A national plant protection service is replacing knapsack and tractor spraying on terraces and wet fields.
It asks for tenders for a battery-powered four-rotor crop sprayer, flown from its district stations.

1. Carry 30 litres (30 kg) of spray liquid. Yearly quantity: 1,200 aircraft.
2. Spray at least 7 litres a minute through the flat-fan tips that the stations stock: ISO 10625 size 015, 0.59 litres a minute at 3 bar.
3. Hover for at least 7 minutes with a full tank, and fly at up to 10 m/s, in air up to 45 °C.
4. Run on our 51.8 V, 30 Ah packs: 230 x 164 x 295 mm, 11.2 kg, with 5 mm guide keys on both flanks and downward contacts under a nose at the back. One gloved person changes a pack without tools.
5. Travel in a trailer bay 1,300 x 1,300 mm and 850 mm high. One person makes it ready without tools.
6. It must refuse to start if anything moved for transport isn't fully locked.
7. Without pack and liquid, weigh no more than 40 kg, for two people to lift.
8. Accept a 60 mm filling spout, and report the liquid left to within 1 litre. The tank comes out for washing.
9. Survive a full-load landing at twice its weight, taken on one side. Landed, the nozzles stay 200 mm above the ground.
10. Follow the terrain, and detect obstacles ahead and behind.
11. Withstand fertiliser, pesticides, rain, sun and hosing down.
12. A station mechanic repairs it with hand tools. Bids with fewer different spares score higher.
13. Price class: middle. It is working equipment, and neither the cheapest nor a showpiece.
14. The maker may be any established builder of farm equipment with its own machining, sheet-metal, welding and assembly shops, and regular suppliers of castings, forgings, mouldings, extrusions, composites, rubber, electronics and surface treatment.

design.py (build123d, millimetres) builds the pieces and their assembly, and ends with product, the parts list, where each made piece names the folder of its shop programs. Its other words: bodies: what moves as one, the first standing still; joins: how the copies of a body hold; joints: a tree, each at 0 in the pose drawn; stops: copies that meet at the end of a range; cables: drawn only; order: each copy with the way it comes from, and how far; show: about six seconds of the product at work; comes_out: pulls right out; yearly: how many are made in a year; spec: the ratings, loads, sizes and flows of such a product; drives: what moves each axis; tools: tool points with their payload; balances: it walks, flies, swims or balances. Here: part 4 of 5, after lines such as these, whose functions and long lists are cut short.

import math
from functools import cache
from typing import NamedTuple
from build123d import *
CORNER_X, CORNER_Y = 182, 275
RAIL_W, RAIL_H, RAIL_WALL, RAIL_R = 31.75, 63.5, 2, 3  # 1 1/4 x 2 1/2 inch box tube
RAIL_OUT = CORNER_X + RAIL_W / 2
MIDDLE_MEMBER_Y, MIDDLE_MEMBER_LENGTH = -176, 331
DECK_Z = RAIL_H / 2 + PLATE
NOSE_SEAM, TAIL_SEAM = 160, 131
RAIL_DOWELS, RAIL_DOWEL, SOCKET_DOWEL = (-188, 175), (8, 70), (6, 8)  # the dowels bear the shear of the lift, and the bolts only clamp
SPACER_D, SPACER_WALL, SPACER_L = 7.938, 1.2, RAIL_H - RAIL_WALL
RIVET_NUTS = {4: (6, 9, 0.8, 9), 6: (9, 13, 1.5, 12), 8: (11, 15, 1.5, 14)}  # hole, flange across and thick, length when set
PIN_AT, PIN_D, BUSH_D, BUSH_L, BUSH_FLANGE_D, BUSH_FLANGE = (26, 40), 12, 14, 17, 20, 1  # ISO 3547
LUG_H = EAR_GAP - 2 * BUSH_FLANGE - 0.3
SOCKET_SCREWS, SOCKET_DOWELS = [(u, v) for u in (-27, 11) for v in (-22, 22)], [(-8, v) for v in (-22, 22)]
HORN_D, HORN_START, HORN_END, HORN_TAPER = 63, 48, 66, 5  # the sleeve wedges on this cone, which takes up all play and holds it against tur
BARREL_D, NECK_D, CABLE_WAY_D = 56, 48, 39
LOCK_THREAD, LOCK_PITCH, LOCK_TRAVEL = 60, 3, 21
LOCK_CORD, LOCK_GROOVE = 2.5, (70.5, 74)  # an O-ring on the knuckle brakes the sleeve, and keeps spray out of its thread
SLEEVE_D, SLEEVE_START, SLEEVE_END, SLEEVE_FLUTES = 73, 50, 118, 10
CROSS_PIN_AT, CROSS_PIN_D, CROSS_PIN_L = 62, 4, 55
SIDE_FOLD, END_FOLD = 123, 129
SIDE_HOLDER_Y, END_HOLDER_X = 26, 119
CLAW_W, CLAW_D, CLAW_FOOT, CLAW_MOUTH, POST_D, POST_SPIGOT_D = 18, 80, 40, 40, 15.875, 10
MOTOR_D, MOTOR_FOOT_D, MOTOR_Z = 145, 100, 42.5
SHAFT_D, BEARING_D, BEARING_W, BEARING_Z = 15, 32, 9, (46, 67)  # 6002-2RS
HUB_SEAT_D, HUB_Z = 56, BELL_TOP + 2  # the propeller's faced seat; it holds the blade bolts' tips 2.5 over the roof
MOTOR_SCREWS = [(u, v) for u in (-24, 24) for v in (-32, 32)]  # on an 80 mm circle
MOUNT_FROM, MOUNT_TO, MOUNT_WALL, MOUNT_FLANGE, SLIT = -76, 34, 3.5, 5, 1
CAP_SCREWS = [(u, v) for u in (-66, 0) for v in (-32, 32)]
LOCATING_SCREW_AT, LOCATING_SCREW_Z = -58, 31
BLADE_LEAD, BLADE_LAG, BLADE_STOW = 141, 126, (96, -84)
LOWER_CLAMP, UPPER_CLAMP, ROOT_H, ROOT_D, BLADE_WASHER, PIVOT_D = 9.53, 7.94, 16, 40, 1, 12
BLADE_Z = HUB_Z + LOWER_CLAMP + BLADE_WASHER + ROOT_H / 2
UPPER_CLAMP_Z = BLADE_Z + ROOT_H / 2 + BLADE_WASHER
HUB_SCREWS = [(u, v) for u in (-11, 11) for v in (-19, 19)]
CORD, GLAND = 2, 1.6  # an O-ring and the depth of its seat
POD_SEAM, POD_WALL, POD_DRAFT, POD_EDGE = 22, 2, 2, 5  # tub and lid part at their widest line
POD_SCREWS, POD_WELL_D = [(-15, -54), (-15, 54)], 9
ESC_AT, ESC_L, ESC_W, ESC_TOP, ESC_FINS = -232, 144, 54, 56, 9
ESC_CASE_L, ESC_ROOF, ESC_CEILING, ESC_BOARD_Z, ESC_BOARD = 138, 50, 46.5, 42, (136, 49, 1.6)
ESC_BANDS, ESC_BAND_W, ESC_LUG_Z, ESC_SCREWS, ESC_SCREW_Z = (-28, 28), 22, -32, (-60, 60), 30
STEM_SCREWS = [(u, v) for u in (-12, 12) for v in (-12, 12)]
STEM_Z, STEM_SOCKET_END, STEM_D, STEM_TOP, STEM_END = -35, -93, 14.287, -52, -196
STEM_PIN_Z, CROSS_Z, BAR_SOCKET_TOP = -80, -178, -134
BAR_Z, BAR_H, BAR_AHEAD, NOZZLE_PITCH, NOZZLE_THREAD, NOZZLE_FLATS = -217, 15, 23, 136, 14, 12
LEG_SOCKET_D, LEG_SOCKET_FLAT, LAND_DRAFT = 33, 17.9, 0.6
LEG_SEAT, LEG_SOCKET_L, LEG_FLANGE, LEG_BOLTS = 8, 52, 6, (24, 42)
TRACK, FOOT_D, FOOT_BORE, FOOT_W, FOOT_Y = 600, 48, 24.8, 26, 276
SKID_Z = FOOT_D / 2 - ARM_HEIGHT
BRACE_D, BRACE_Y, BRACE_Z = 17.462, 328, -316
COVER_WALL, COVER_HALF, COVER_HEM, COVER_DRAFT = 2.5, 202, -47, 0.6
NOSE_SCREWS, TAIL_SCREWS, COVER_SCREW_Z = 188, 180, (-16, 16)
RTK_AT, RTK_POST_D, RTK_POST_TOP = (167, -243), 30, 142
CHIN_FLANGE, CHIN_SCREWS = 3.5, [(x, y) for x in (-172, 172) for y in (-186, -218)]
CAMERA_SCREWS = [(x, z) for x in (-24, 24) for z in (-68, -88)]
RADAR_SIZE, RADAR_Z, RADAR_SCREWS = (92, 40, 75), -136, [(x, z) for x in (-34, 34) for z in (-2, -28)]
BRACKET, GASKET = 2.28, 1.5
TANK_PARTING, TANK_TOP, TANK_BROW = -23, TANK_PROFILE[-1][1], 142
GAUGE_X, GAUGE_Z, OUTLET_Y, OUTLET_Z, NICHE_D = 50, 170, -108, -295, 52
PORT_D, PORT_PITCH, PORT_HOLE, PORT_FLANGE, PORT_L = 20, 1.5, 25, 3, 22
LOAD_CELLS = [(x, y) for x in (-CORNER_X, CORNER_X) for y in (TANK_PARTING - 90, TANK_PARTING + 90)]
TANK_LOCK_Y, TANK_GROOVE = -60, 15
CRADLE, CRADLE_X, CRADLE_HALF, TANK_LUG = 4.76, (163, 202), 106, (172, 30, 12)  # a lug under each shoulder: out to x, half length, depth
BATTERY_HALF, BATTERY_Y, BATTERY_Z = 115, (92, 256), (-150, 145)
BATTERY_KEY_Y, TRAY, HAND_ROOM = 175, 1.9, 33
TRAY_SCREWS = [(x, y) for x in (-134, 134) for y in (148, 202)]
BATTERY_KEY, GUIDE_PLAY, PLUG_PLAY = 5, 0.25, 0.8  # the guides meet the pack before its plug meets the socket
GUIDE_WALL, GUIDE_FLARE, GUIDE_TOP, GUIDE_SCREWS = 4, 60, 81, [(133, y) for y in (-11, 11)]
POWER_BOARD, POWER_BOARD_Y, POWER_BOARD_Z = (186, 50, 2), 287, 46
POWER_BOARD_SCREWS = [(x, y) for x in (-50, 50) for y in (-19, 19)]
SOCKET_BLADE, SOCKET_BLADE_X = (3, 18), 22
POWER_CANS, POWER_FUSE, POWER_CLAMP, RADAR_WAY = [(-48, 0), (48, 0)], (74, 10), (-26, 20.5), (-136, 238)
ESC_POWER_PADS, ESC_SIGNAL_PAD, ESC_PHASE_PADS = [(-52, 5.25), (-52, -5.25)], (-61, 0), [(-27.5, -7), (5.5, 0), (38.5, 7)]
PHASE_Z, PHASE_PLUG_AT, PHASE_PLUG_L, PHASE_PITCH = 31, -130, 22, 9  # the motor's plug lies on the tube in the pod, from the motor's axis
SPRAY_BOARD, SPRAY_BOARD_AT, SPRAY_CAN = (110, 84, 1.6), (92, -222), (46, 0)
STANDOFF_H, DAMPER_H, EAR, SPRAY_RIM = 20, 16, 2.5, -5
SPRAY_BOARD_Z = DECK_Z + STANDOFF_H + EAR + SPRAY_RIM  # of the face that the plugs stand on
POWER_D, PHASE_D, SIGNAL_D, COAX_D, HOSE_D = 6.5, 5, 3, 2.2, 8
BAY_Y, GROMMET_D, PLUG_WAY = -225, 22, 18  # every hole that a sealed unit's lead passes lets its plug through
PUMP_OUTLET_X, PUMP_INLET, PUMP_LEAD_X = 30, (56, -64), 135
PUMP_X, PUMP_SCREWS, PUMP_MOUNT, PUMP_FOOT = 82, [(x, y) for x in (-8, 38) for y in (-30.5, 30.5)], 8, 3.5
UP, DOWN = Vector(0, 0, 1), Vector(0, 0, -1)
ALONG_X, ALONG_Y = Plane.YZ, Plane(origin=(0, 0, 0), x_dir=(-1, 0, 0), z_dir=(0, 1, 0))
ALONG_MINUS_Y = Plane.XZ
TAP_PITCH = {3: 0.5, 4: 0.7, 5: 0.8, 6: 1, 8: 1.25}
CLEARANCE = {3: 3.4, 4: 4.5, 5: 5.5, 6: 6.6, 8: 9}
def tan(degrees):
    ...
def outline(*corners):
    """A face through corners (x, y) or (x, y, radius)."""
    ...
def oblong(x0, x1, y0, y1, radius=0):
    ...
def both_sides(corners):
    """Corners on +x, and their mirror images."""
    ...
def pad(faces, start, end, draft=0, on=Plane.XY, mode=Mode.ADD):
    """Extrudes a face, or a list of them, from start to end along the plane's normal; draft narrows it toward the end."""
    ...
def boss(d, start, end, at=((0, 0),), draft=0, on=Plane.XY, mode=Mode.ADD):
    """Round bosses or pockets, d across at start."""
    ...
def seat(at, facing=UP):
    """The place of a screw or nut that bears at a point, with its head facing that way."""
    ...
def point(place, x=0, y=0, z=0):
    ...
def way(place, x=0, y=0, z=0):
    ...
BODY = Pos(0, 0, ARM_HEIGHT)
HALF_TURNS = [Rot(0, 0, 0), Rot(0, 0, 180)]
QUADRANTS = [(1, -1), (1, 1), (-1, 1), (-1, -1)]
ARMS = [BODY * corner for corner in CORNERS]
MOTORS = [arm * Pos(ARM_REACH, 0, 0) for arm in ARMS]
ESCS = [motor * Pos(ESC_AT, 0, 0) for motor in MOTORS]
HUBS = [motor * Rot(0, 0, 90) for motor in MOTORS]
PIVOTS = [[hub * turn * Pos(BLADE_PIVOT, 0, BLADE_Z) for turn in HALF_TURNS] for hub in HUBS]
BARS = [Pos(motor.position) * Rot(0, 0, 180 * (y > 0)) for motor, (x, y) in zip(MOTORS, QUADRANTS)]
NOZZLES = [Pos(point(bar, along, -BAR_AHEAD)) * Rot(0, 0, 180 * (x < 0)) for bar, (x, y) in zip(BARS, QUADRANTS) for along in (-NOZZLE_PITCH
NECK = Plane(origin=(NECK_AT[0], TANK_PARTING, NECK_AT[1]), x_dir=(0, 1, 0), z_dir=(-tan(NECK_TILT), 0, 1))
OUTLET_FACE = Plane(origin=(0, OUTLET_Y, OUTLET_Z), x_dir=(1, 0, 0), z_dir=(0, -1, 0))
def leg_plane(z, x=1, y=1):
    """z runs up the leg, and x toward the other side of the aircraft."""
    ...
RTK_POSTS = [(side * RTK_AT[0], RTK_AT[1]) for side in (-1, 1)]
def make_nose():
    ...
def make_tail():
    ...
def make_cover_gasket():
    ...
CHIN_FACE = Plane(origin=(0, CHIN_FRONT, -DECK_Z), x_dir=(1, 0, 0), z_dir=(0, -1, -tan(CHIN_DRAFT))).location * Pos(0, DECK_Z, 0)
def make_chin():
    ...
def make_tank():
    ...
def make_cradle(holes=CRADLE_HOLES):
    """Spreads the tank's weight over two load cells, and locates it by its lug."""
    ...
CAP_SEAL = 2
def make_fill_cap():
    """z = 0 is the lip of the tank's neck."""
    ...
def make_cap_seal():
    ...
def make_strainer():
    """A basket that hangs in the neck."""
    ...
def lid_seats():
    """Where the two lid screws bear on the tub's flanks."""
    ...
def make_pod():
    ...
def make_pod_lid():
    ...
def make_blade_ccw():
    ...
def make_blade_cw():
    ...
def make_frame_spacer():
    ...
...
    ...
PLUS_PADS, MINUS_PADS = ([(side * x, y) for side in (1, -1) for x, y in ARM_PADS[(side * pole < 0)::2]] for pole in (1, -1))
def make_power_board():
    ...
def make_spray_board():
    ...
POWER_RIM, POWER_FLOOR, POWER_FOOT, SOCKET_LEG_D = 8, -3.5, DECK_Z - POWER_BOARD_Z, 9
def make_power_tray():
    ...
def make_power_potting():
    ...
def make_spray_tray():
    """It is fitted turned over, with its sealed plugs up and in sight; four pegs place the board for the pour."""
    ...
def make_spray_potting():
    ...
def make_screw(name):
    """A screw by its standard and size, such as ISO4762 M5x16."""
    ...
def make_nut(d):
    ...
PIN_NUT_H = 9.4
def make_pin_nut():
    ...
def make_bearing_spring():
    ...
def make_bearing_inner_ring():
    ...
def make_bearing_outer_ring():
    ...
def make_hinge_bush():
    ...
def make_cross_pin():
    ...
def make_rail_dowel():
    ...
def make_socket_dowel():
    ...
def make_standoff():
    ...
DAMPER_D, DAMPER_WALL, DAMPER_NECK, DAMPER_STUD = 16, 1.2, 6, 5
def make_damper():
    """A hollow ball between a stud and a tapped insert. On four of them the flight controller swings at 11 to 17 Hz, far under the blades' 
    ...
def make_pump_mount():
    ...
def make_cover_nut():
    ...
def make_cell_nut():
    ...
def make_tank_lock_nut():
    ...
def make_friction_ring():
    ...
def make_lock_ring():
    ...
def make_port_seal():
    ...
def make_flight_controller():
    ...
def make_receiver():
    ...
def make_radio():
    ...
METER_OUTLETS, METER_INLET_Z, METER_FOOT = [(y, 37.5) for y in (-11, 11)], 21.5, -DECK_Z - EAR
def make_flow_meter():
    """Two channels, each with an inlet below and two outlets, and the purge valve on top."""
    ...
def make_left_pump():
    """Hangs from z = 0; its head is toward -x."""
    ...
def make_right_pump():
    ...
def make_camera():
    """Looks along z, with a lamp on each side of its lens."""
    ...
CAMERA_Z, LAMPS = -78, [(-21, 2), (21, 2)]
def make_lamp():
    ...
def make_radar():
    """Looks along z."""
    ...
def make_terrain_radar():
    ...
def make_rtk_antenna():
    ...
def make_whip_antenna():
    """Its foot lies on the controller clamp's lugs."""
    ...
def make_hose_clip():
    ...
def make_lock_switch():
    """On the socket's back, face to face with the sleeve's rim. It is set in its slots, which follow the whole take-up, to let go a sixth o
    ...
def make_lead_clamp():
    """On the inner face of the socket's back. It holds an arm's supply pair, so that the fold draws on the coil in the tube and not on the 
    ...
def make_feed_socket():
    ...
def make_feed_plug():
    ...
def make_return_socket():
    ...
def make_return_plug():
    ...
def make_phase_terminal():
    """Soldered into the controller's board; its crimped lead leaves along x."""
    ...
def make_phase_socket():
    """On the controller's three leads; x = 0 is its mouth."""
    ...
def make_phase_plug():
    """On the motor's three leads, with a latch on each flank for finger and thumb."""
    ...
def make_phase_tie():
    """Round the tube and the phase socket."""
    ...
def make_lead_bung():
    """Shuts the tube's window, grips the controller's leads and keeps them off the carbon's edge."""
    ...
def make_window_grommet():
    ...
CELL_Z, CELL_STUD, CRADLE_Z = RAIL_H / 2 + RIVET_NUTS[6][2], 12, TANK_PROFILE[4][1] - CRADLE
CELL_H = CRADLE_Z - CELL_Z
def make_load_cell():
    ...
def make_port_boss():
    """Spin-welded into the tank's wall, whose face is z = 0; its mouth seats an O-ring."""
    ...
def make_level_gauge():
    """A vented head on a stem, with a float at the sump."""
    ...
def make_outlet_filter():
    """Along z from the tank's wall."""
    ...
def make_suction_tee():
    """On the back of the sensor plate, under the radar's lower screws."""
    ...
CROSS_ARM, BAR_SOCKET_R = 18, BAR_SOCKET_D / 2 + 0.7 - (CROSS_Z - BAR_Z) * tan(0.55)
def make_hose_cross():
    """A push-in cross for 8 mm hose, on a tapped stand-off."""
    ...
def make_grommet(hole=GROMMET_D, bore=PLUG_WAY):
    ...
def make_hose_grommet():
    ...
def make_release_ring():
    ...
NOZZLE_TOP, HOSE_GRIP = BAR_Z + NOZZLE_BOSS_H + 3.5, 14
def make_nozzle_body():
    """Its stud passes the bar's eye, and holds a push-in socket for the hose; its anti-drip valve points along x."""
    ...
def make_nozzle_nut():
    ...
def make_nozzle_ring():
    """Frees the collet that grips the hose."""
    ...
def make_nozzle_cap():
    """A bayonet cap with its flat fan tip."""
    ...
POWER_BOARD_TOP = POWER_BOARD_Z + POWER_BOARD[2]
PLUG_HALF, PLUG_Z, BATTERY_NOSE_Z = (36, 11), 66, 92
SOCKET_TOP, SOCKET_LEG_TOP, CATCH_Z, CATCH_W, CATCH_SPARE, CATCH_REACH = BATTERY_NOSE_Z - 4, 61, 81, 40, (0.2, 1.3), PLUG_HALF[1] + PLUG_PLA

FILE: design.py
@cache
def make_battery_socket():
    """From the power board's top. Four screws hold it to the deck, and its contacts float, so the solder bears no load."""
    (x, y), top = PLUG_HALF, SOCKET_TOP - POWER_BOARD_TOP
    pocket = lambda play: oblong(-x - play, x + play, -y - play, y + play, 3 + play)
    with BuildPart() as socket:
        pad(oblong(-x - 5, x + 5, -y - 5, y + 5, 4), 0, top)
        legs = SOCKET_LEG_TOP - POWER_BOARD_TOP
        boss(SOCKET_LEG_D, 0, legs, POWER_BOARD_SCREWS)
        pad([outline((u * 0.7, v * 0.5), (u, v * 0.8), (u, v * 1.1), (u * 0.7, v * 0.8)) for u, v in POWER_BOARD_SCREWS], 0, legs)
        boss(CLEARANCE[4], 0, legs, POWER_BOARD_SCREWS, mode=Mode.SUBTRACT)
        pad(pocket(PLUG_PLAY), PLUG_Z - POWER_BOARD_TOP - 1.5, top, mode=Mode.SUBTRACT)  # the tray bears the battery, not the socket
        pad(pocket(PLUG_PLAY + 2), top, top - 3.4, 30, mode=Mode.SUBTRACT)
        w, h = (size / 2 - 0.2 for size in SOCKET_BLADE)
        pad([oblong(u - w, u + w, -h, h, 1.2) for u in (-SOCKET_BLADE_X, SOCKET_BLADE_X)], 0, -POWER_BOARD[2] - 2)
        catch = CATCH_Z - POWER_BOARD_TOP  # the two keepers are staggered: the higher one takes a pack that sits up to 1.3 mm high, and the lower one keeps the others from rattling
        for side, spare in zip((1, -1), CATCH_SPARE):
            pad(oblong(-CATCH_W / 2 - 2, CATCH_W / 2 + 2, *sorted((0, side * CATCH_REACH))), catch - 7, catch + spare, mode=Mode.SUBTRACT)
    return socket.part


def make_battery():
    (front, back), (bottom, top), half = BATTERY_Y, BATTERY_Z, BATTERY_HALF
    x, y = PLUG_HALF
    with BuildPart() as pack:
        pad(oblong(-half, half, front, back, 10), bottom, top)
        pad(oblong(-70, 70, back - 20, back + 48, 16), BATTERY_NOSE_Z, top)
        chamfer(pack.edges().group_by(Axis.Z)[-1], 4)
        chamfer(pack.edges().group_by(Axis.Z)[0], 3)
        key = [(BATTERY_KEY_Y + v, z) for v, z in both_sides([(1, bottom + 4), (BATTERY_KEY, bottom + 16), (BATTERY_KEY, 70)])]
        pad(outline(*key), -half - BATTERY_KEY, half + BATTERY_KEY, 0, ALONG_X)
        pad([oblong(u - 4, u + 4, v - 2, v + 2) for u in range(-90, 91, 18) for v in (front, back)], bottom + 14, 70, mode=Mode.SUBTRACT)  # cooling flutes
        pad(oblong(-x, x, POWER_BOARD_Y - y, POWER_BOARD_Y + y, 3), PLUG_Z, BATTERY_NOSE_Z)
        catches = both_sides([(y, CATCH_Z - 5), (CATCH_REACH, CATCH_Z)])  # sprung, and drawn in by the lever on the pack's nose
        pad(outline(*((POWER_BOARD_Y + v, z) for v, z in catches)), -CATCH_W / 2, CATCH_W / 2, 0, ALONG_X)
        pad([oblong(-80, 80, 154, 192, 8), oblong(-38, 38, 218, 244, 6), oblong(-40, 40, 272, 298, 4)], top, top - 4, mode=Mode.SUBTRACT)
        pad(outline(*both_sides([(78, top - 4), (74, top + 4), (52, top + 15, 30)])), -161, -185, 0, ALONG_MINUS_Y)
        pad(outline(*both_sides([(62, top - 4), (48, top + 9, 20)])), -150, -196, 0, ALONG_MINUS_Y, Mode.SUBTRACT)
        pad(oblong(-62, 62, 131, 215, 10), top, top + 9 - HAND_ROOM, 3, mode=Mode.SUBTRACT)  # a well for a gloved hand under the bar
        boss(7, top - 4, top - 3, [(u, 231) for u in (-28, -16, -4, 8)])
        boss(14, top - 4, top - 1.5, [(25, 231)])
        pad(oblong(-30, 30, 276, 295, 3), top - 4, top + 1)
        boss(14, top, top - 8, [(u, v) for u in (-99, 99) for v in (front + 18, back - 18)], mode=Mode.SUBTRACT)
    return pack.part


# ======== Assembly

SCREWS = {
    "Frame bolt": "ISO4762 M5x80", "Socket screw": "ISO7380 M5x10", "Leg socket screw": "ISO4762 M5x16", "Leg bolt": "ISO4762 M5x45", "Clamp bolt": "ISO4762 M4x40", "Brace bolt": "ISO4762 M4x35",
    "Saddle screw": "ISO7380 M4x10", "Post bolt": "ISO7380 M6x12", "Claw screw": "ISO7380 M6x16", "Tray screw": "ISO7380 M5x12", "Bracket screw": "ISO7380 M3x6", "Radar screw": "ISO7380 M4x8",
    "Camera screw": "ISO7380 M4x10", "Chin screw": "ISO7380 M3x8", "Cover screw": "ISO7380 M4x12", "Pump screw": "ISO7380 M4x8", "Unit screw": "ISO7380 M3x6", "Board screw": "ISO7380 M3x8",
    "Tank lock screw": "ISO7380 M8x50", "Switch screw": "ISO7380 M3x10", "Lead clamp screw": "ISO7380 M4x10", "Cap screw": "ISO4762 M5x16", "Locating screw": "ISO4762 M5x10", "Motor screw": "ISO4762 M5x16", "Retaining screw": "ISO7380 M8x16",
    "Hub screw": "ISO10642 M5x20", "Post screw": "ISO10642 M6x16", "Blade bolt": "ISO10642 M8x35", "Pod screw": "ISO7380 M4x10", "Lid screw": "TAPPING 2.9x9.5", "Stem screw": "ISO7380 M4x10",
    "Stem bolt": "ISO4762 M4x30", "Cross screw": "ISO4762 M4x25", "Lug screw": "ISO4762 M4x16", "Case screw": "ISO7380 M3x8",
    "Power screw": "ISO4762 M4x30", "Guide screw": "ISO7380 M4x8", "Cradle screw": "ISO10642 M5x10",
}
NUTS = {"Frame nut": 5, "Leg nut": 5, "Clamp nut": 4, "Stem nut": 4, "Tray nut": 5, "Lug nut": 4}
ALL_FRAME_BOLTS = frame_bolts(-1) + frame_bolts(1)
LEG_TOPS = [leg_plane(-DECK_Z, x, y).location for x, y in QUADRANTS]
BRACE_CLAMPS = [leg_plane(BRACE_Z, x, y).location for x, y in QUADRANTS]
HOLDERS = [turn * Pos(RAIL_OUT, SIDE_HOLDER_Y) for turn in HALF_TURNS] + [turn * Pos(END_HOLDER_X, -CORNER_Y - RAIL_W / 2) * Rot(0, 0, -90) for turn in HALF_TURNS]
HOLDER_LENGTHS = [SIDE_POST_L, SIDE_POST_L, END_POST_L, END_POST_L]
SENSORS, REAR_RADAR = CHIN_FACE * Pos(0, 0, BRACKET), ALONG_Y.offset(REAR_BRACKET_Y).location * Pos(0, REAR_RADAR_Z)
TERRAIN = Pos(0, -BRACE_Y, BRACE_Z)
GAUGE, OUTLET = Pos(GAUGE_X, TANK_PARTING, GAUGE_Z), OUTLET_FACE.location
CONTROLLER = Pos(*AVIONICS["controller"], DECK_Z + DAMPER_H)
POWER_UNIT, SPRAY_UNIT = Pos(0, POWER_BOARD_Y, POWER_BOARD_Z), Pos(*SPRAY_BOARD_AT, SPRAY_BOARD_Z) * Rot(180, 0, 0)
FEED_SOCKETS, RETURN_SOCKETS = ([BODY * POWER_UNIT * Pos(x, y, POWER_BOARD[2]) * Rot(0, 0, 180 * (x < 0)) for x, y in pads] for pads in (PLUS_PADS, MINUS_PADS))
STEM_SOCKET_R = STEM_SOCKET_D / 2 + 0.15 - (STEM_Z - STEM_PIN_Z) * tan(0.6)
X, Y = Vector(1, 0, 0), Vector(0, 1, 0)


def cover_seats(seam, y):
    half = COVER_HALF - (abs(y) - seam) * tan(COVER_DRAFT)
    return [seat((side * half, y, z), X * side) for side in (-1, 1) for z in COVER_SCREW_Z]


def spots(places, z, facing=UP):
    return [seat((x, y, z), facing) for x, y in places]


def on_body(places):
    return [BODY * place for place in places]


def on_each(frames, places):
    return [frame * place for frame in frames for place in places]


def leg_bolt_ends(side):
    """The heads are outboard, on side -1."""
    return on_body(on_each(LEG_TOPS, [seat((side * (LEG_SOCKET_FLAT - z * tan(LAND_DRAFT) + 0.03), 0, -z), X * side) for z in LEG_BOLTS]))


def clamp_bolt_ends(side, lands):
    return on_body(on_each(BRACE_CLAMPS, [seat((x, side * flat, z), Y * side) for (x, z), flat in lands]))


LUG_FACE, ESC_FLANK = ESC_LUG - 2.5, ESC_W / 2 + 2.5
PLACES = {
    "Left rail": on_body([Pos(CORNER_X, 0) * Rot(0, 0, 90)]),
    "Right rail": on_body([Pos(-CORNER_X, 0) * Rot(0, 0, 90)]),
    "End member": on_body([turn * Pos(0, -CORNER_Y) for turn in HALF_TURNS]),
    "Middle member": on_body([Pos(0, MIDDLE_MEMBER_Y)]),
    "Front deck": on_body([Pos(0, 0, RAIL_H / 2)]),
    "Front floor": on_body([Pos(0, 0, -DECK_Z)]),
    "Rear deck": on_body([Pos(0, 0, RAIL_H / 2)]),
    "Rear floor": on_body([Pos(0, 0, -DECK_Z)]),
    "Frame spacer": on_body(spots(ALL_FRAME_BOLTS, RAIL_H / 2 - SPACER_L)),
    "Cover nut": on_body([seat((side * RAIL_OUT, y, z), X * side) for side in (1, -1) for y in (-NOSE_SCREWS, TAIL_SCREWS) for z in COVER_SCREW_Z]),
    "Cell nut": on_body(spots(LOAD_CELLS[::-1], RAIL_H / 2)),
    "Tank lock nut": on_body([seat((side * RAIL_OUT, TANK_LOCK_Y, 0), X * side) for side in (1, -1)]),
    "Frame bolt": on_body(spots(ALL_FRAME_BOLTS, DECK_Z)),
    "Frame nut": on_body(spots(ALL_FRAME_BOLTS, -DECK_Z, DOWN)),
    "Grommet": on_body([Pos(side * PUMP_LEAD_X, BAY_Y, -DECK_Z) for side in (1, -1)] + [Pos(*RADAR_WAY, -DECK_Z)]),
    "Hose grommet": on_body([Pos(*PURGE_WAY, -DECK_Z)]),
    "Window grommet": on_body([Pos(x, y, RAIL_H / 2) for x, y in LEAD_WINDOW_AT]),
    "Rail dowel": on_body([Pos(x, y, -DECK_Z) for y in RAIL_DOWELS for x in (CORNER_X, -CORNER_X)]),
    "Arm socket": ARMS,
    "Socket screw": on_each(ARMS, spots(SOCKET_SCREWS, DECK_Z)),
    "Socket dowel": on_each(ARMS, [seat((u, v, side * (DECK_Z - SOCKET_DOWEL[1])), UP * side) for u, v in SOCKET_DOWELS for side in (1, -1)]),
    "Lock switch": ARMS,
    "Switch screw": on_each(ARMS, [seat((u, -HORN_D / 2 - SWITCH_H, z), -Y) for u, z in SWITCH_SCREWS]),
    "Lead clamp": ARMS,
    "Lead clamp screw": on_each(ARMS, [seat((LEAD_CLAMP_AT, -HORN_D / 2, 0), -Y)]),
    "Leg socket A": on_body([turn * leg_plane(-DECK_Z, 1, 1).location for turn in HALF_TURNS]),
    "Leg socket B": on_body([turn * leg_plane(-DECK_Z, -1, 1).location for turn in HALF_TURNS]),
    "Leg socket screw": on_each(ARMS, spots(SOCKET_SCREWS, -DECK_Z - LEG_FLANGE, DOWN)),
    "Leg frame": on_body(HALF_TURNS),
    "Leg bolt": leg_bolt_ends(-1),
    "Leg nut": leg_bolt_ends(1),
    "Foot": on_body([seat((x * TRACK / 2, y * FOOT_Y, SKID_Z), Y * -y) for x, y in QUADRANTS]),
    "Brace clamp A": on_body(BRACE_CLAMPS),
    "Brace clamp B": on_body(BRACE_CLAMPS),
    "Brace": on_body([Pos(0, y * BRACE_Y, BRACE_Z) * Rot(y * BRACE_ROLL, 0, 0) for y in (-1, 1)]),
    "Clamp bolt": clamp_bolt_ends(1, CLAMP_LANDS[:2]),
    "Brace bolt": clamp_bolt_ends(1, CLAMP_LANDS[2:]),
    "Clamp nut": clamp_bolt_ends(-1, CLAMP_LANDS),
    "Terrain radar": on_body([TERRAIN * Pos(0, 0, -BRACE_D / 2)]),
    "Radar saddle": on_body([TERRAIN]),
    "Saddle screw": on_body(on_each([TERRAIN], spots(SADDLE_SCREWS, 3.6 - BRACE_D / 2))),
    "Side post": on_body(on_each(HOLDERS[:2], [ALONG_X.location])),
    "End post": on_body(on_each(HOLDERS[2:], [ALONG_X.location])),
    "Post bolt": on_body(on_each(HOLDERS, [seat((-RAIL_W, 0, 0), -X)])),
    "Claw": on_body([holder * Pos(length + CLAW_FOOT, 0) * Rot(90, 0, 0) for holder, length in zip(HOLDERS, HOLDER_LENGTHS)]),
    "Claw screw": on_body([holder * seat((length + CLAW_SEAT, 0, 0), X) for holder, length in zip(HOLDERS, HOLDER_LENGTHS)]),
    "Battery tray": [BODY],
    "Tray screw": on_body(spots(TRAY_SCREWS, -DECK_Z - TRAY, DOWN)),
    "Tray nut": on_body(spots(TRAY_SCREWS, -RAIL_H / 2)),
    "Battery guide": on_body([Pos(0, BATTERY_KEY_Y) * turn for turn in HALF_TURNS]),
    "Guide screw": on_body(spots(GUIDE_BOLTS, DECK_Z + GUIDE_WALL + 0.05)),
    "Radar bracket": [BODY],
    "Bracket screw": on_body(spots(REAR_RADAR_SCREWS, -DECK_Z - BRACKET, DOWN)),
    "Radar": on_body([SENSORS * Pos(0, RADAR_Z), REAR_RADAR]),
    "Radar screw": on_body([*(CHIN_FACE * seat((x, RADAR_Z + z, -1.5 * (RADAR_Z + z == TEE_Z)), DOWN) for x, z in RADAR_SCREWS), *on_each([REAR_RADAR], spots(RADAR_SCREWS, -BRACKET, DOWN))]),
    "Sensor plate": on_body([CHIN_FACE]),
    "Suction tee": on_body([CHIN_FACE * Pos(0, TEE_Z)]),
    "Camera": on_body([SENSORS * Pos(0, CAMERA_Z)]),
    "Lamp": on_body([SENSORS * Pos(x, CAMERA_Z + z, 32) for x, z in LAMPS]),
    "Camera screw": on_body(on_each([CHIN_FACE], spots(CAMERA_SCREWS, -COVER_WALL, DOWN))),
    "Chin": [BODY],
    "Chin screw": on_body(spots(CHIN_SCREWS, -DECK_Z - CHIN_FLANGE, DOWN)),
    "Left pump": on_body([Pos(PUMP_X, BAY_Y, -DECK_Z - PUMP_MOUNT)]),
    "Right pump": on_body([Pos(-PUMP_X, BAY_Y, -DECK_Z - PUMP_MOUNT)]),
    "Pump mount": on_body(spots(PUMP_BOLTS, -DECK_Z, DOWN)),
    "Pump screw": on_body(spots(PUMP_BOLTS, -DECK_Z - PUMP_MOUNT - PUMP_FOOT, DOWN)),
    "Flow meter": on_body([Pos(0, BAY_Y, METER_FOOT)]),
    "Receiver": on_body([Pos(*AVIONICS["receiver"], DECK_Z)]),
    "Radio": on_body([Pos(*AVIONICS["radio"], DECK_Z)]),
    "Damper": on_body(spots(CONTROLLER_DAMPERS, DECK_Z)),
    "Flight controller": on_body([CONTROLLER]),
    "Unit screw": on_body(spots(METER_SCREWS, METER_FOOT, DOWN) + spots(RECEIVER_SCREWS + RADIO_SCREWS, DECK_Z + EAR) + spots(CONTROLLER_DAMPERS, DECK_Z + DAMPER_H + EAR)),
    "Standoff": on_body(spots(SPRAY_STANDOFFS, DECK_Z)),
    **{name: on_body([SPRAY_UNIT]) for name in ("Spray tray", "Spray board", "Spray potting")},
    **{name: on_body([POWER_UNIT]) for name in ("Power tray", "Power board", "Power potting")},
    "Board screw": on_body(spots(SPRAY_STANDOFFS, DECK_Z + STANDOFF_H + EAR)),
    "Power screw": on_body(spots(POWER_SCREWS, SOCKET_LEG_TOP)),
    "Feed socket": FEED_SOCKETS,
    "Feed plug": FEED_SOCKETS,
    "Return socket": RETURN_SOCKETS,
    "Return plug": RETURN_SOCKETS,
    "Battery socket": on_body([Pos(0, POWER_BOARD_Y, POWER_BOARD_TOP)]),
    "Battery": [BODY],
    "Cover gasket": on_body([Plane(origin=(side * RAIL_OUT, y, 0), x_dir=UP, z_dir=X * side).location for y in (-NOSE_SCREWS, TAIL_SCREWS) for side in (-1, 1)]),
    "Nose": [BODY],
    "Tail": on_body(HALF_TURNS[1:]),
    "Cover screw": on_body(cover_seats(NOSE_SEAM, -NOSE_SCREWS) + cover_seats(TAIL_SEAM, TAIL_SCREWS)),
    "RTK antenna": on_body(spots(RTK_POSTS, RTK_POST_TOP)),
    "Load cell": on_body(spots(LOAD_CELLS, CELL_Z)),
    "Cradle": on_body([Pos(0, TANK_PARTING, CRADLE_Z) * turn for turn in HALF_TURNS]),
    "Cradle screw": on_body(spots(LOAD_CELLS, CRADLE_Z + CRADLE)),
    "Tank": [BODY],
    "Tank lock screw": on_body([seat((side * (RAIL_OUT + RIVET_NUTS[8][2]), TANK_LOCK_Y, 0), X * side) for side in (1, -1)]),
    "Port boss": on_body([GAUGE, OUTLET]),
    "Port seal": on_body([port * Pos(0, 0, PORT_FLANGE - GLAND / 2) for port in (GAUGE, OUTLET)]),
    "Level gauge": on_body([GAUGE]),
    "Outlet filter": on_body([OUTLET]),
    "Strainer": on_body([NECK.location]),
    "Fill cap": on_body([NECK.location]),
    "Cap seal": on_body([NECK.location * Pos(0, 0, -0.2 * CAP_SEAL)]),
    "Knuckle": ARMS,
    "Hinge bush": on_each(ARMS, [seat((*PIN_AT, side * LUG_H / 2), UP * side) for side in (1, -1)]),
    "Hinge pin": on_each(ARMS, [Pos(*PIN_AT, RAIL_H / 2)]),
    "Pin nut": on_each(ARMS, spots([PIN_AT], -RAIL_H / 2, DOWN)),
    "Arm tube": ARMS,
    "Cross pin": on_each(ARMS, [Pos(CROSS_PIN_AT, 0, -CROSS_PIN_L / 2)]),
    "Lock sleeve": ARMS,
    "Lock ring": on_each(ARMS, [seat((sum(LOCK_GROOVE) / 2, 0, 0), X)]),
    "Controller case": ESCS,
    "Controller board": on_each(ESCS, [Pos(0, 0, ESC_BOARD_Z)]),
    "Controller potting": ESCS,
    "Phase terminal": on_each(ESCS, [Pos(x, y, ESC_BOARD_Z) * Rot(180, 0, 0) for x, y in ESC_PHASE_PADS]),
    "Lead bung": ESCS,
    **{name: on_each(MOTORS, [Pos(PHASE_PLUG_AT, 0)]) for name in ("Phase socket", "Phase plug", "Phase tie")},
    "Controller clamp": on_each(ESCS, HALF_TURNS),
    "Lug screw": [esc * seat((u, LUG_FACE + 1.5 * (y < 0), ESC_LUG_Z), Y) for esc, (x, y) in zip(ESCS, QUADRANTS) for u in ESC_BANDS],
    "Lug nut": on_each(ESCS, [seat((u, -LUG_FACE, ESC_LUG_Z), -Y) for u in ESC_BANDS]),
    "Case screw": on_each(ESCS, [seat((u, side * (ESC_FLANK + 1.5 * (u < 0 and side < 0)), ESC_SCREW_Z), Y * side) for u in ESC_SCREWS for side in (-1, 1)]),
    "Hose clip": on_each(ESCS, [Pos(ESC_SCREWS[0], 0)]),
    "Whip antenna": [ESCS[0], ESCS[3]],
    "Motor mount": MOTORS,
    "Mount cap": MOTORS,
    "Cap screw": on_each(MOTORS, spots(CAP_SCREWS, -SLIT / 2 - MOUNT_FLANGE, DOWN)),
    "Locating screw": on_each(MOTORS, [Pos(LOCATING_SCREW_AT, 0, LOCATING_SCREW_Z)]),
    "Motor base": MOTORS,
    "Motor screw": on_each(MOTORS, spots(MOTOR_SCREWS, MOTOR_Z - 5, DOWN)),
    "Stator": MOTORS,
    "Winding": MOTORS,
    "Bearing outer ring": on_each(MOTORS, [Pos(0, 0, z) for z in BEARING_Z]),
    "Bearing inner ring": on_each(MOTORS, [Pos(0, 0, z) for z in BEARING_Z]),
    "Bearing spacer": on_each(MOTORS, [Pos(0, 0, BEARING_Z[0] + BEARING_W)]),
    "Bearing spring": on_each(MOTORS, [Pos(0, 0, SPRING_Z)]),
    "Retainer": on_each(MOTORS, [Pos(0, 0, BEARING_Z[0] - RETAINER[2])]),
    "Retaining screw": on_each(MOTORS, spots([(0, 0)], BEARING_Z[0] - RETAINER[2], DOWN)),
    "Shaft": HUBS,
    "Bell": HUBS,
    "Magnet ring": HUBS,
    "Lower clamp": on_each(HUBS, [Pos(0, 0, HUB_Z)]),
    "Hub screw": on_each(HUBS, spots(HUB_SCREWS, HUB_Z + LOWER_CLAMP)),
    "Pivot sleeve": on_each(HUBS, spots(PIVOT_PLACES[::-1], HUB_Z + LOWER_CLAMP)),

    "Blade washer": on_each(HUBS, spots(PIVOT_PLACES[::-1], HUB_Z + LOWER_CLAMP) + spots(PIVOT_PLACES[::-1], UPPER_CLAMP_Z - BLADE_WASHER)),
    "Friction ring": on_each(HUBS, spots(PIVOT_PLACES[::-1], BLADE_Z + ROOT_H / 2 - GLAND / 2)),
    "Blade CW": PIVOTS[0] + PIVOTS[2],
    "Blade CCW": PIVOTS[1] + PIVOTS[3],
    "Upper clamp": on_each(HUBS, [Pos(0, 0, UPPER_CLAMP_Z)]),
    "Blade bolt": on_each(HUBS, spots(PIVOT_PLACES, UPPER_CLAMP_Z + UPPER_CLAMP)),
    "Post screw": on_each(HUBS, [Pos(0, 0, UPPER_CLAMP_Z + UPPER_CLAMP)]),
    "Pod": MOTORS,
    "Pod lid": MOTORS,
    "Pod screw": on_each(MOTORS, spots(POD_SCREWS, SLIT / 2 - POD_WALL, DOWN)),
    "Lid screw": on_each(MOTORS, lid_seats()),
    "Stem socket": BARS,
    "Stem screw": on_each(BARS, spots(STEM_SCREWS, STEM_Z - STEM_FLANGE, DOWN)),
    "Stem": BARS,
    "Stem bolt": on_each(BARS, [seat((0, -STEM_SOCKET_R, STEM_PIN_Z), -Y)]),
    "Stem nut": on_each(BARS, [seat((0, STEM_SOCKET_R, STEM_PIN_Z), Y)]),
    "Spray bar": BARS,
    "Hose cross": on_each(BARS, [Pos(0, -BAR_AHEAD, CROSS_Z)]),
    "Release ring": on_each(BARS, [Pos(0, -BAR_AHEAD, CROSS_Z) * seat(port * CROSS_ARM, port) for port in (UP, DOWN, X, -X)]),
    "Cross screw": on_each(BARS, [seat((0, BAR_SOCKET_R, CROSS_Z), Y)]),
    "Nozzle body": NOZZLES,
    "Nozzle nut": NOZZLES,
    "Nozzle ring": on_each(NOZZLES, [Pos(0, 0, NOZZLE_TOP)]),
    "Nozzle cap": NOZZLES,
}


def placed(name, shape=None):
    """Every copy of a piece, each in its place."""
    shape = shape or (make_nut(NUTS[name]) if name in NUTS else make_screw(SCREWS[name]))
    return [place * shape for place in PLACES[name]]


if __name__ == "__main__":
    assembly = Compound(children=[
        *placed("Left rail", make_left_rail()),  # Left rail
        *placed("Right rail", make_right_rail()),  # Right rail
        *placed("End member", make_end_member()),  # End member
        *placed("Middle member", make_middle_member()),  # Middle member
        *placed("Front deck", make_front_deck()),  # Front deck
        *placed("Front floor", make_front_floor()),  # Front floor
        *placed("Rear deck", make_rear_deck()),  # Rear deck
        *placed("Rear floor", make_rear_floor()),  # Rear floor
        *placed("Frame spacer", make_frame_spacer()),  # Frame spacer
        *placed("Cover nut", make_cover_nut()),  # Cover nut
        *placed("Cell nut", make_cell_nut()),  # Cell nut
        *placed("Tank lock nut", make_tank_lock_nut()),  # Tank lock nut
        *placed("Frame bolt"),  # Frame bolt
        *placed("Frame nut"),  # Frame nut
        *placed("Grommet", make_grommet()),  # Grommet
        *placed("Hose grommet", make_hose_grommet()),  # Hose grommet
        *placed("Window grommet", make_window_grommet()),  # Window grommet
        *placed("Rail dowel", make_rail_dowel()),  # Rail dowel
        *placed("Arm socket", make_arm_socket()),  # Arm socket
        *placed("Socket screw"),  # Socket screw
        *placed("Socket dowel", make_socket_dowel()),  # Socket dowel
        *placed("Lock switch", make_lock_switch()),  # Lock switch
        *placed("Switch screw"),  # Switch screw
        *placed("Lead clamp", make_lead_clamp()),  # Lead clamp
        *placed("Lead clamp screw"),  # Lead clamp screw
        *placed("Leg socket A", make_leg_socket_a()),  # Leg socket A
        *placed("Leg socket B", make_leg_socket_b()),  # Leg socket B
        *placed("Leg socket screw"),  # Leg socket screw
        *placed("Leg frame", make_leg_frame()),  # Leg frame
        *placed("Leg bolt"),  # Leg bolt
        *placed("Leg nut"),  # Leg nut
        *placed("Foot", make_foot()),  # Foot
        *placed("Brace clamp A", make_brace_clamp_a()),  # Brace clamp A
        *placed("Brace clamp B", make_brace_clamp_b()),  # Brace clamp B
        *placed("Brace", make_brace()),  # Brace
        *placed("Clamp bolt"),  # Clamp bolt
        *placed("Brace bolt"),  # Brace bolt
        *placed("Clamp nut"),  # Clamp nut
        *placed("Terrain radar", make_terrain_radar()),  # Terrain radar
        *placed("Radar saddle", make_radar_saddle()),  # Radar saddle
        *placed("Saddle screw"),  # Saddle screw
        *placed("Side post", make_side_post()),  # Side post
        *placed("End post", make_end_post()),  # End post
        *placed("Post bolt"),  # Post bolt
        *placed("Claw", make_claw()),  # Claw
        *placed("Claw screw"),  # Claw screw
        *placed("Battery tray", make_battery_tray()),  # Battery tray
        *placed("Tray screw"),  # Tray screw
        *placed("Tray nut"),  # Tray nut
        *placed("Battery guide", make_battery_guide()),  # Battery guide
        *placed("Guide screw"),  # Guide screw
        *placed("Radar bracket", make_radar_bracket()),  # Radar bracket
        *placed("Bracket screw"),  # Bracket screw
        *placed("Radar", make_radar()),  # Radar
        *placed("Radar screw"),  # Radar screw
        *placed("Sensor plate", make_sensor_plate()),  # Sensor plate
        *placed("Suction tee", make_suction_tee()),  # Suction tee
        *placed("Camera", make_camera()),  # Camera
        *placed("Lamp", make_lamp()),  # Lamp
        *placed("Camera screw"),  # Camera screw
        *placed("Chin", make_chin()),  # Chin
        *placed("Chin screw"),  # Chin screw
        *placed("Left pump", make_left_pump()),  # Left pump
        *placed("Right pump", make_right_pump()),  # Right pump
        *placed("Pump mount", make_pump_mount()),  # Pump mount
        *placed("Pump screw"),  # Pump screw
        *placed("Flow meter", make_flow_meter()),  # Flow meter
        *placed("Receiver", make_receiver()),  # Receiver
        *placed("Radio", make_radio()),  # Radio
        *placed("Damper", make_damper()),  # Damper
        *placed("Flight controller", make_flight_controller()),  # Flight controller
        *placed("Unit screw"),  # Unit screw
        *placed("Standoff", make_standoff()),  # Standoff
        *placed("Spray board", make_spray_board()),  # Spray board
        *placed("Spray tray", make_spray_tray()),  # Spray tray
        *placed("Spray potting", make_spray_potting()),  # Spray potting
        *placed("Power board", make_power_board()),  # Power board
        *placed("Power tray", make_power_tray()),  # Power tray
        *placed("Power potting", make_power_potting()),  # Power potting
        *placed("Power screw"),  # Power screw
        *placed("Feed socket", make_feed_socket()),  # Feed socket
        *placed("Feed plug", make_feed_plug()),  # Feed plug
        *placed("Return socket", make_return_socket()),  # Return socket
        *placed("Return plug", make_return_plug()),  # Return plug
        *placed("Board screw"),  # Board screw
        *placed("Battery socket", make_battery_socket()),  # Battery socket
        *placed("Battery", make_battery()),  # Battery
        *placed("Cover gasket", make_cover_gasket()),  # Cover gasket
        *placed("Nose", make_nose()),  # Nose
        *placed("Tail", make_tail()),  # Tail
        *placed("Cover screw"),  # Cover screw
        *placed("RTK antenna", make_rtk_antenna()),  # RTK antenna
        *placed("Load cell", make_load_cell()),  # Load cell
        *placed("Cradle", make_cradle()),  # Cradle
        *placed("Cradle screw"),  # Cradle screw
        *placed("Tank", make_tank()),  # Tank
        *placed("Tank lock screw"),  # Tank lock screw
        *placed("Port boss", make_port_boss()),  # Port boss
        *placed("Port seal", make_port_seal()),  # Port seal
        *placed("Level gauge", make_level_gauge()),  # Level gauge
        *placed("Outlet filter", make_outlet_filter()),  # Outlet filter
        *placed("Strainer", make_strainer()),  # Strainer
        *placed("Fill cap", make_fill_cap()),  # Fill cap
        *placed("Cap seal", make_cap_seal()),  # Cap seal
        *placed("Knuckle", make_knuckle()),  # Knuckle
        *placed("Hinge bush", make_hinge_bush()),  # Hinge bush
        *placed("Hinge pin", make_hinge_pin()),  # Hinge pin
        *placed("Pin nut", make_pin_nut()),  # Pin nut
        *placed("Arm tube", make_arm_tube()),  # Arm tube
        *placed("Cross pin", make_cross_pin()),  # Cross pin
        *placed("Lock sleeve", make_lock_sleeve()),  # Lock sleeve
        *placed("Lock ring", make_lock_ring()),  # Lock ring
        *placed("Controller case", make_controller_case()),  # Controller case
        *placed("Controller board", make_controller_board()),  # Controller board
        *placed("Controller potting", make_controller_potting()),  # Controller potting
        *placed("Phase terminal", make_phase_terminal()),  # Phase terminal
        *placed("Lead bung", make_lead_bung()),  # Lead bung
        *placed("Phase socket", make_phase_socket()),  # Phase socket
        *placed("Phase plug", make_phase_plug()),  # Phase plug
        *placed("Phase tie", make_phase_tie()),  # Phase tie
        *placed("Controller clamp", make_controller_clamp()),  # Controller clamp
        *placed("Lug screw"),  # Lug screw
        *placed("Lug nut"),  # Lug nut
        *placed("Case screw"),  # Case screw
        *placed("Hose clip", make_hose_clip()),  # Hose clip
        *placed("Whip antenna", make_whip_antenna()),  # Whip antenna
        *placed("Motor mount", make_motor_mount()),  # Motor mount
        *placed("Mount cap", make_mount_cap()),  # Mount cap
        *placed("Cap screw"),  # Cap screw
        *placed("Locating screw"),  # Locating screw
        *placed("Motor base", make_motor_base()),  # Motor base
        *placed("Motor screw"),  # Motor screw
        *placed("Stator", make_stator()),  # Stator
        *placed("Winding", make_winding()),  # Winding
        *placed("Bearing outer ring", make_bearing_outer_ring()),  # Bearing outer ring
        *placed("Bearing inner ring", make_bearing_inner_ring()),  # Bearing inner ring
        *placed("Bearing spacer", make_bearing_spacer()),  # Bearing spacer
        *placed("Bearing spring", make_bearing_spring()),  # Bearing spring
        *placed("Retainer", make_retainer()),  # Retainer
        *placed("Retaining screw"),  # Retaining screw
        *placed("Shaft", make_shaft()),  # Shaft
        *placed("Bell", make_bell()),  # Bell
        *placed("Magnet ring", make_magnet_ring()),  # Magnet ring
        *placed("Lower clamp", make_lower_clamp()),  # Lower clamp
        *placed("Hub screw"),  # Hub screw
        *placed("Pivot sleeve", make_pivot_sleeve()),  # Pivot sleeve
        *placed("Blade washer", make_blade_washer()),  # Blade washer
        *placed("Friction ring", make_friction_ring()),  # Friction ring
        *placed("Blade CW", make_blade_cw()),  # Blade CW
        *placed("Blade CCW", make_blade_ccw()),  # Blade CCW
        *placed("Upper clamp", make_upper_clamp()),  # Upper clamp
        *placed("Blade bolt"),  # Blade bolt
        *placed("Post screw"),  # Post screw
        *placed("Pod", make_pod()),  # Pod
        *placed("Pod lid", make_pod_lid()),  # Pod lid
        *placed("Pod screw"),  # Pod screw
        *placed("Lid screw"),  # Lid screw
        *placed("Stem socket", make_stem_socket()),  # Stem socket
        *placed("Stem screw"),  # Stem screw
        *placed("Stem", make_stem()),  # Stem
        *placed("Stem bolt"),  # Stem bolt
        *placed("Stem nut"),  # Stem nut
        *placed("Spray bar", make_spray_bar()),  # Spray bar
        *placed("Hose cross", make_hose_cross()),  # Hose cross
        *placed("Release ring", make_release_ring()),  # Release ring
        *placed("Cross screw"),  # Cross screw
        *placed("Nozzle body", make_nozzle_body()),  # Nozzle body
        *placed("Nozzle nut", make_nozzle_nut()),  # Nozzle nut
        *placed("Nozzle ring", make_nozzle_ring()),  # Nozzle ring
        *placed("Nozzle cap", make_nozzle_cap()),  # Nozzle cap
    ])


# ======== The product


def copies(*names):
    return [f"{name}-{n + 1}" for name in names for n in range(len(PLACES[name]))]


def of_arm(k, *names):
    """The copies of these pieces that belong to arm k."""
    return [f"{name}-{k * (each := len(PLACES[name]) // 4) + n + 1}" for name in names for n in range(len(PLACES[name]) // 4)]


def blades(k):
    return [f"Blade {'CCW' if k % 2 else 'CW'}-{k // 2 * 2 + n}" for n in (1, 2)]


def whip(k):
    return {0: ["Whip antenna-1"], 3: ["Whip antenna-2"]}.get(k, [])


def made(material, finish, *threads):
    return {"material": material, "finish": finish, **({"threads": list(threads)} if threads else {})}


def unit(name, finish, material, grams, *threads):
    return {"bought": name, "finish": finish, "material": material, "grams": grams, **({"threads": list(threads)} if threads else {})}


def thread(d, start, end, male=False, pitch=0):
    return {"male": male, "d": d, "pitch": pitch or TAP_PITCH[d], "from": list(start), "to": list(end)}


def port_thread(male):
    return thread(PORT_D, (0, 0, PORT_FLANGE - GLAND), (0, 0, PORT_FLANGE - PORT_L), male, PORT_PITCH)


def blind(d, places, z0, z1):
    return [thread(d, (x, y, z0), (x, y, z1)) for x, y in places]


BLACK, LIGHT_GREY, DARK_GREY = "#19191b paint", "#a4a6a9 plastic", "#4a4c4e plastic"
BLACK_PLASTIC, ANODISED = "#19191b plastic", "#1d1d20 anodised"
CASTING, NYLON, POLYESTER, FLAME_PROOF, TUBE, SHEET = "aluminium A380", "PA6-GF30", "PBT-GF30", "PA6-GF30 V0", "aluminium 6063-T6", "aluminium 5052-H32"
MADE = {
    **{name: made(TUBE, ANODISED) for name in ("Left rail", "Right rail", "End member", "Middle member", "Brace", "Stem", "Controller case")},
    **{name: made("aluminium 6061-T6", ANODISED) for name in ("Front deck", "Front floor", "Rear deck", "Rear floor", "Side post", "End post", "Frame spacer", "Cradle", "Leg frame")},
    **{name: made("aluminium 7075-T6", ANODISED) for name in ("Lower clamp", "Upper clamp")},
    **{name: made(SHEET, ANODISED) for name in ("Battery tray", "Radar bracket", "Sensor plate")},
    **{name: made(CASTING, BLACK) for name in ("Arm socket", "Leg socket A", "Leg socket B", "Motor mount", "Mount cap", "Motor base")},
    **{name: made(NYLON, BLACK_PLASTIC) for name in ("Brace clamp A", "Brace clamp B", "Radar saddle", "Controller clamp", "Stem socket", "Spray bar", "Battery guide")},
    **{name: made(FLAME_PROOF, BLACK_PLASTIC) for name in ("Power tray", "Spray tray")},
    **{name: made(POLYESTER, "#28282b plastic") for name in ("Blade CW", "Blade CCW")},
    **{name: made("ASA", LIGHT_GREY) for name in ("Nose", "Tail", "Pod", "Pod lid")},
    **{name: made("stainless steel 303", "stainless steel") for name in ("Shaft", "Bearing spacer", "Retainer", "Pivot sleeve")},
    **{name: made("FR4", "green") for name in ("Power board", "Spray board", "Controller board")},
    "Hinge pin": made("stainless steel 303", "stainless steel", thread(PIN_THREAD, (0, 0, PIN_RELIEF[1]), (0, 0, PIN_THREAD_END), True)),
    "Knuckle": made(CASTING, BLACK, thread(LOCK_THREAD, (THREAD_START, 0, 0), (SLEEVE_END, 0, 0), True, LOCK_PITCH)),
    "Lock sleeve": made(CASTING, "#2a2b2e paint", thread(LOCK_THREAD, (SLEEVE_STEP, 0, 0), (SLEEVE_THREAD_END, 0, 0), False, LOCK_PITCH)),
    "Bell": made(CASTING, "#c9cacd paint"),
    "Chin": made("ASA", DARK_GREY),
    "Tank": made("HDPE", "#c6c7c8 plastic"),
    "Fill cap": made("PP", "#242426 plastic"),
    "Strainer": made("PP", "white plastic"),
    "Cap seal": made("rubber EPDM", "black rubber"),
    "Cover gasket": made("rubber EPDM", "black rubber"),
    "Foot": made("rubber EPDM", "black rubber"),
    "Claw": made("TPU", "#28282b plastic"),  # a hard grade, Shore 64 D
    "Blade washer": made("acetal (POM)", "black plastic"),
}
MOTOR = "frameless outer-rotor motor 133 x 18, 36 slots, 75 rpm/V, 51.8 V, 2.4 kW rated, 7.8 kW peak"
CROSS, CAMERA = "push-in cross for 8 mm hose, with a brass insert", "camera 120 degrees with two 5 W lamps, 12 V, IP67"
PUMP = "brushless diaphragm pump 51.8 V 60 W, 8 L/min, 5 bar, IP67"
NOZZLE = "bulkhead nozzle body M14 x 1 with two flats, push-in socket for 8 mm hose and diaphragm anti-drip valve"
CONNECTOR = "latching single-pole connector 150 A, 250 A briefly, IP67"
PHASE_CONNECTOR = "latching keyed three-pole cable connector 100 A, 200 A briefly, IP67"
A4 = {"finish": "stainless steel", "material": "stainless steel 316"}  # fertiliser and pesticide reach every joint; screws and nuts are A4-80
BOUGHT = {
    **{name: {"bought": size, **A4} for name, size in SCREWS.items()},
    "Lid screw": {"bought": SCREWS["Lid screw"], **A4, "finish": "blackened steel"},
    **{name: {"bought": f"ISO10511 M{d}", **A4} for name, d in NUTS.items()},
    "Bearing inner ring": {"bought": "BEARING 6002"},
    "Bearing outer ring": {"bought": "BEARING 6002"},
    "Cross pin": unit(f"pultruded glass-epoxy rod {CROSS_PIN_D}, cut to {CROSS_PIN_L}", "#c9cbb0 plastic", "glass fibre", 1.4),
    **{name: {"bought": f"ISO2338 {d}x{length}", **A4} for name, (d, length) in (("Rail dowel", RAIL_DOWEL), ("Socket dowel", SOCKET_DOWEL))},
    "Lock ring": {"bought": f"ORING {BARREL_D}x{LOCK_CORD}"},
    "Friction ring": {"bought": f"ORING {PIVOT_D}x{CORD}"},
    "Port seal": {"bought": f"ORING {PORT_D}x{CORD}"},
    **{name: unit(f"flat-head rivet nut M{d}", "stainless steel", "stainless steel", grams, thread(d, (0, 0, RIVET_NUTS[d][2]), (0, 0, -RIVET_NUTS[d][3]))) | {"set": True}
       for name, d, grams in (("Cover nut", 4, 1.5), ("Cell nut", 6, 4), ("Tank lock nut", 8, 6))},
    "Pin nut": unit("flanged lock nut M8 (DIN 6926)", "stainless steel", "stainless steel", 7, thread(PIN_THREAD, (0, 0, 0), (0, 0, PIN_NUT_H))),
    "Bearing spring": unit("wave spring washer for a 32 mm bearing seat, 2.8 free, 60 N at 1.5", "steel", "spring steel", 0.5) | {"flexible": True},
    "Controller potting": unit("two-part silicone potting compound, 1.5 W/mK", "black rubber", "silicone", 65),
    **{name: unit("two-part polyurethane potting compound, Shore 50 A", "black rubber", "rubber PU", grams) for name, grams in (("Power potting", 70), ("Spray potting", 95))},
    **{f"{lead} {half}": unit(f"{half} of a {CONNECTOR}, {kind}", finish, "PA6-GF30 V0", grams)
       for lead, kind, finish in (("Feed", "with the bush on the board", "#a01818 plastic"), ("Return", "with the pin on the board", "black plastic")) for half, grams in (("socket", 3), ("plug", 6))},
    "Phase terminal": unit("right-angle solder terminal 200 A with a moulded boot, for a crimped lead", "black plastic", "PA6-GF30 V0", 6),
    **{f"Phase {half}": unit(f"{half} of a {PHASE_CONNECTOR}", "black plastic", "PA6-GF30 V0", 15) for half in ("socket", "plug")},
    "Phase tie": unit("cable tie 4.8 x 250, weatherproof", "black plastic", "PA6", 1.5) | {"flexible": True},
    "Lead bung": unit("slit rubber lead-through for three cables, for a 2 mm wall", "black rubber", "rubber EPDM", 3),
    "Lead clamp": unit(f"twin cable clamp for {POWER_D} mm leads, with an M4 insert", "black plastic", "PA6", 5, thread(4, (LEAD_CLAMP_AT, SOCKET_WALL - HORN_D / 2, 0), (LEAD_CLAMP_AT, SOCKET_WALL - HORN_D / 2 + 8, 0))),
    "Arm tube": unit("carbon fibre tube 50 x 46 with an insulating outer ply of glass, cut, drilled and edge-sealed", "#2b2c30 plastic", "carbon fibre", 295),
    "Hinge bush": unit(f"flanged PTFE-lined bronze bush {PIN_D} x {BUSH_D} x {BUSH_L}", "bronze", "phosphor bronze", 6),
    "Stator": unit(f"stator of {MOTOR}", "steel", "electrical steel", 620),
    "Winding": unit(f"stator of {MOTOR}", "copper", "copper", 330),
    "Magnet ring": unit(f"rotor with 42 magnets of {MOTOR}", "#19191b paint", "steel", 345),
    "Battery": unit("plug-in battery 14S 51.8 V 30 Ah, 600 A for 30 s, with switch, latch, protection board and thermistor", "#6c6d70 plastic", "PC-ABS V0", 11200),
    "Battery socket": unit("flanged socket with floating blades, 300 A, 600 A for 30 s, with drains, pre-charge and data pins", "black plastic", "PA6-GF30 V0", 150),
    "Left pump": unit(f"{PUMP}, left hand", "black plastic", "PA6-GF30", 745),
    "Right pump": unit(f"{PUMP}, right hand", "black plastic", "PA6-GF30", 745),
    "Flow meter": unit("two-channel flow meter 12 V, 0.3 to 10 L/min, with purge valve and its driver, IP67", "black plastic", "PP", 150),
    "Flight controller": unit("flight controller 12 V with two IMUs, compass, two CAN buses and a 5 V output, IP67", "#303236 paint", "aluminium", 110),
    "Receiver": unit("two-antenna RTK receiver 5 V, IP67", "#303236 paint", "aluminium", 60),
    "Radio": unit("2.4 GHz control and video link 12 V with outside fan, IP67", "#303236 paint", "aluminium", 75),
    "Damper": unit(f"hollow silicone damper {DAMPER_D} x {DAMPER_H}, Shore 30 A, 0.33 N/mm along and 0.12 across, M3 male and female", "black rubber", "silicone", 2, thread(3, (0, 0, 0), (0, 0, -DAMPER_STUD), True), thread(3, (0, 0, DAMPER_H), (0, 0, DAMPER_H - DAMPER_STUD))),
    "Pump mount": unit("rubber mount 12 x 8, M4 male and female", "black rubber", "rubber", 3, thread(4, (0, 0, 0), (0, 0, -6), True), thread(4, (0, 0, PUMP_MOUNT), (0, 0, PUMP_MOUNT - 6))),
    **{name: unit(f"rubber grommet for a {hole} mm hole in 3 mm plate", "black rubber", "rubber EPDM", grams) for name, hole, grams in (("Grommet", GROMMET_D, 1), ("Hose grommet", PURGE_GROMMET_D, 0.2))},
    "Window grommet": unit("rubber edge strip for 3 mm plate, cut to length", "black rubber", "rubber EPDM", 3),
    "Standoff": unit(f"hexagon pillar M3 x {STANDOFF_H}, male and female", "stainless steel", "stainless steel", 4, thread(3, (0, 0, 0), (0, 0, -5), True), thread(3, (0, 0, STANDOFF_H), (0, 0, STANDOFF_H - 6))),
    "Camera": unit(CAMERA, "#111112 plastic", "PC-ABS", 90, *blind(4, [(x, z - CAMERA_Z) for x, z in CAMERA_SCREWS], 0, 7)),
    "Lamp": unit(CAMERA, "#d09a20 plastic", "PC", 1),
    "Radar": unit("obstacle radar 24 GHz, 40 m, 12 V, CAN, IP67", "#1f1f21 plastic", "PC-ABS", 190, *blind(4, RADAR_SCREWS, 0, 8)),
    "Terrain radar": unit("terrain radar 24 GHz, 1 to 20 m, 12 V, CAN, IP67", "#111112 plastic", "PC-ABS", 85, *blind(4, SADDLE_SCREWS, 0, -8)),
    "RTK antenna": unit("helical GNSS antenna", "#28282b plastic", "ASA", 20),
    "Whip antenna": unit("2.4 GHz whip antenna on a flat foot", "black plastic", "ASA", 18),
    "Lock switch": unit("two-wire inductive proximity switch 12 V, front-sensing block with slots, 2.5 mm range on aluminium, IP67", "black plastic", "PBT-GF30", 8),
    "Load cell": unit("tension and compression load cell 100 kg, IP67", "stainless steel", "stainless steel", 35, thread(6, (0, 0, 0), (0, 0, -CELL_STUD), True), thread(5, (0, 0, CELL_H), (0, 0, CELL_H - 7))),
    "Port boss": unit("spin-weld tank fitting M20 x 1.5", "#c6c7c8 plastic", "HDPE", 4, port_thread(False)),
    "Level gauge": unit("tank vent with float switch, 430 mm stem and a sealed socket for its lead", "#d8d8d8 plastic", "PP", 70, port_thread(True)),
    "Outlet filter": unit("tank outlet with 100 mesh strainer and self-closing quick coupling for 12 mm hose", "#dcdcdc plastic", "PP", 40, port_thread(True)),
    "Suction tee": unit("tee for 12 and 10 mm hose on a flat foot", "black plastic", "PP", 14),
    "Hose cross": unit(CROSS, "black plastic", "PBT-GF30", 12, thread(4, (0, BAR_AHEAD - BAR_SOCKET_R, 0), (0, 4.3, 0))),
    "Release ring": unit(CROSS, "#2a3cc0 plastic", "acetal (POM)", 0.5),
    "Hose clip": unit("stand-off clip for 8 mm hose", "black plastic", "PA6", 2),
    "Nozzle body": unit(NOZZLE, "black plastic", "PP", 26, thread(NOZZLE_THREAD, (0, 0, BAR_Z), (0, 0, NOZZLE_TOP), True, 1)),
    "Nozzle ring": unit(NOZZLE, "#2a3cc0 plastic", "acetal (POM)", 0.3),
    "Nozzle nut": unit("thin lock nut M14 x 1", "black plastic", "acetal (POM)", 0.5, thread(NOZZLE_THREAD, (0, 0, BAR_Z + NOZZLE_BOSS_H), (0, 0, BAR_Z + NOZZLE_BOSS_H + 3), False, 1)),
    "Nozzle cap": unit("bayonet cap with flat fan tip 110-015 (ISO 10625)", "#12805f plastic", "acetal (POM)", 7),
}

ARM_NAMES = ["front left", "rear left", "rear right", "front right"]
ON_ARM = ("Knuckle", "Hinge bush", "Arm tube", "Cross pin", "Lock ring", "Controller case", "Controller board", "Controller potting", "Phase terminal", "Lead bung", "Phase socket", "Phase plug", "Phase tie", "Controller clamp",
          "Lug screw", "Lug nut", "Case screw", "Hose clip", "Motor mount", "Mount cap", "Cap screw", "Locating screw", "Motor base", "Motor screw", "Stator", "Winding", "Bearing outer ring", "Bearing spring",
          "Pod", "Pod lid", "Pod screw", "Lid screw", "Stem socket", "Stem screw", "Stem", "Stem bolt", "Stem nut", "Spray bar", "Hose cross", "Release ring", "Cross screw", "Nozzle body", "Nozzle ring", "Nozzle nut", "Nozzle cap")
ON_ROTOR = ("Bearing inner ring", "Bearing spacer", "Retainer", "Retaining screw", "Shaft", "Bell", "Magnet ring", "Lower clamp", "Hub screw", "Pivot sleeve", "Blade washer", "Friction ring", "Upper clamp", "Blade bolt", "Post screw")
UNLOCKED, OFF_KNUCKLE = (travel / LOCK_PITCH * 360 for travel in (LOCK_TRAVEL, math.ceil(SLEEVE_END - SLEEVE_THROAT[1]) + 1))  # the sleeve's throat leaves the knuckle last
RIVETED = ("Cover nut", "Cell nut", "Tank lock nut")
FOLDS = [SIDE_FOLD, END_FOLD, SIDE_FOLD, END_FOLD]
CLAW_OF_ARM = ["Claw-1", "Claw-4", "Claw-2", "Claw-3"]


def stowed(k):
    """Blades laid along the arm, and the sleeve unscrewed."""
    return {f"{ARM_NAMES[k]} blade 1": BLADE_STOW[0], f"{ARM_NAMES[k]} blade 2": BLADE_STOW[1], f"{ARM_NAMES[k]} lock": UNLOCKED}


def arm_bodies(k):
    name = ARM_NAMES[k]
    return {f"{name} arm": of_arm(k, *ON_ARM) + whip(k), f"{name} sleeve": of_arm(k, "Lock sleeve"), f"{name} hub": of_arm(k, *ON_ROTOR), **{f"{name} wing {n + 1}": [blade] for n, blade in enumerate(blades(k))}}


def arm_joints(k):
    name, ahead = ARM_NAMES[k], (k + 1) % 4
    return [
        {"name": f"{name} fold", "type": "hinge", "on": "frame", "moves": f"{name} arm", "at": point(ARMS[k], *PIN_AT), "axis": UP, "range": [0, FOLDS[k]], "after": {**stowed(k), **stowed(ahead), f"{ARM_NAMES[ahead]} fold": 100}},
        {"name": f"{name} lock", "type": "screw", "on": f"{name} arm", "moves": f"{name} sleeve", "at": ARMS[k].position, "axis": way(ARMS[k], x=1), "pitch": LOCK_PITCH, "range": [0, OFF_KNUCKLE],
         "comes_out": True, "holds_by": of_arm(k, "Lock ring", "Lock sleeve")},  # at 0 its cone is wedged on the horn
        {"name": f"{name} rotor", "type": "hinge", "on": f"{name} arm", "moves": f"{name} hub", "at": MOTORS[k].position, "axis": UP},
        *({"name": f"{name} blade {n + 1}", "type": "hinge", "on": f"{name} hub", "moves": f"{name} wing {n + 1}", "at": PIVOTS[k][n].position, "axis": UP, "range": [-BLADE_LAG, BLADE_LEAD] if k % 2 else [-BLADE_LEAD, BLADE_LAG],
           "holds_by": [of_arm(k, "Friction ring")[n], blade]} for n, blade in enumerate(blades(k))),
    ]
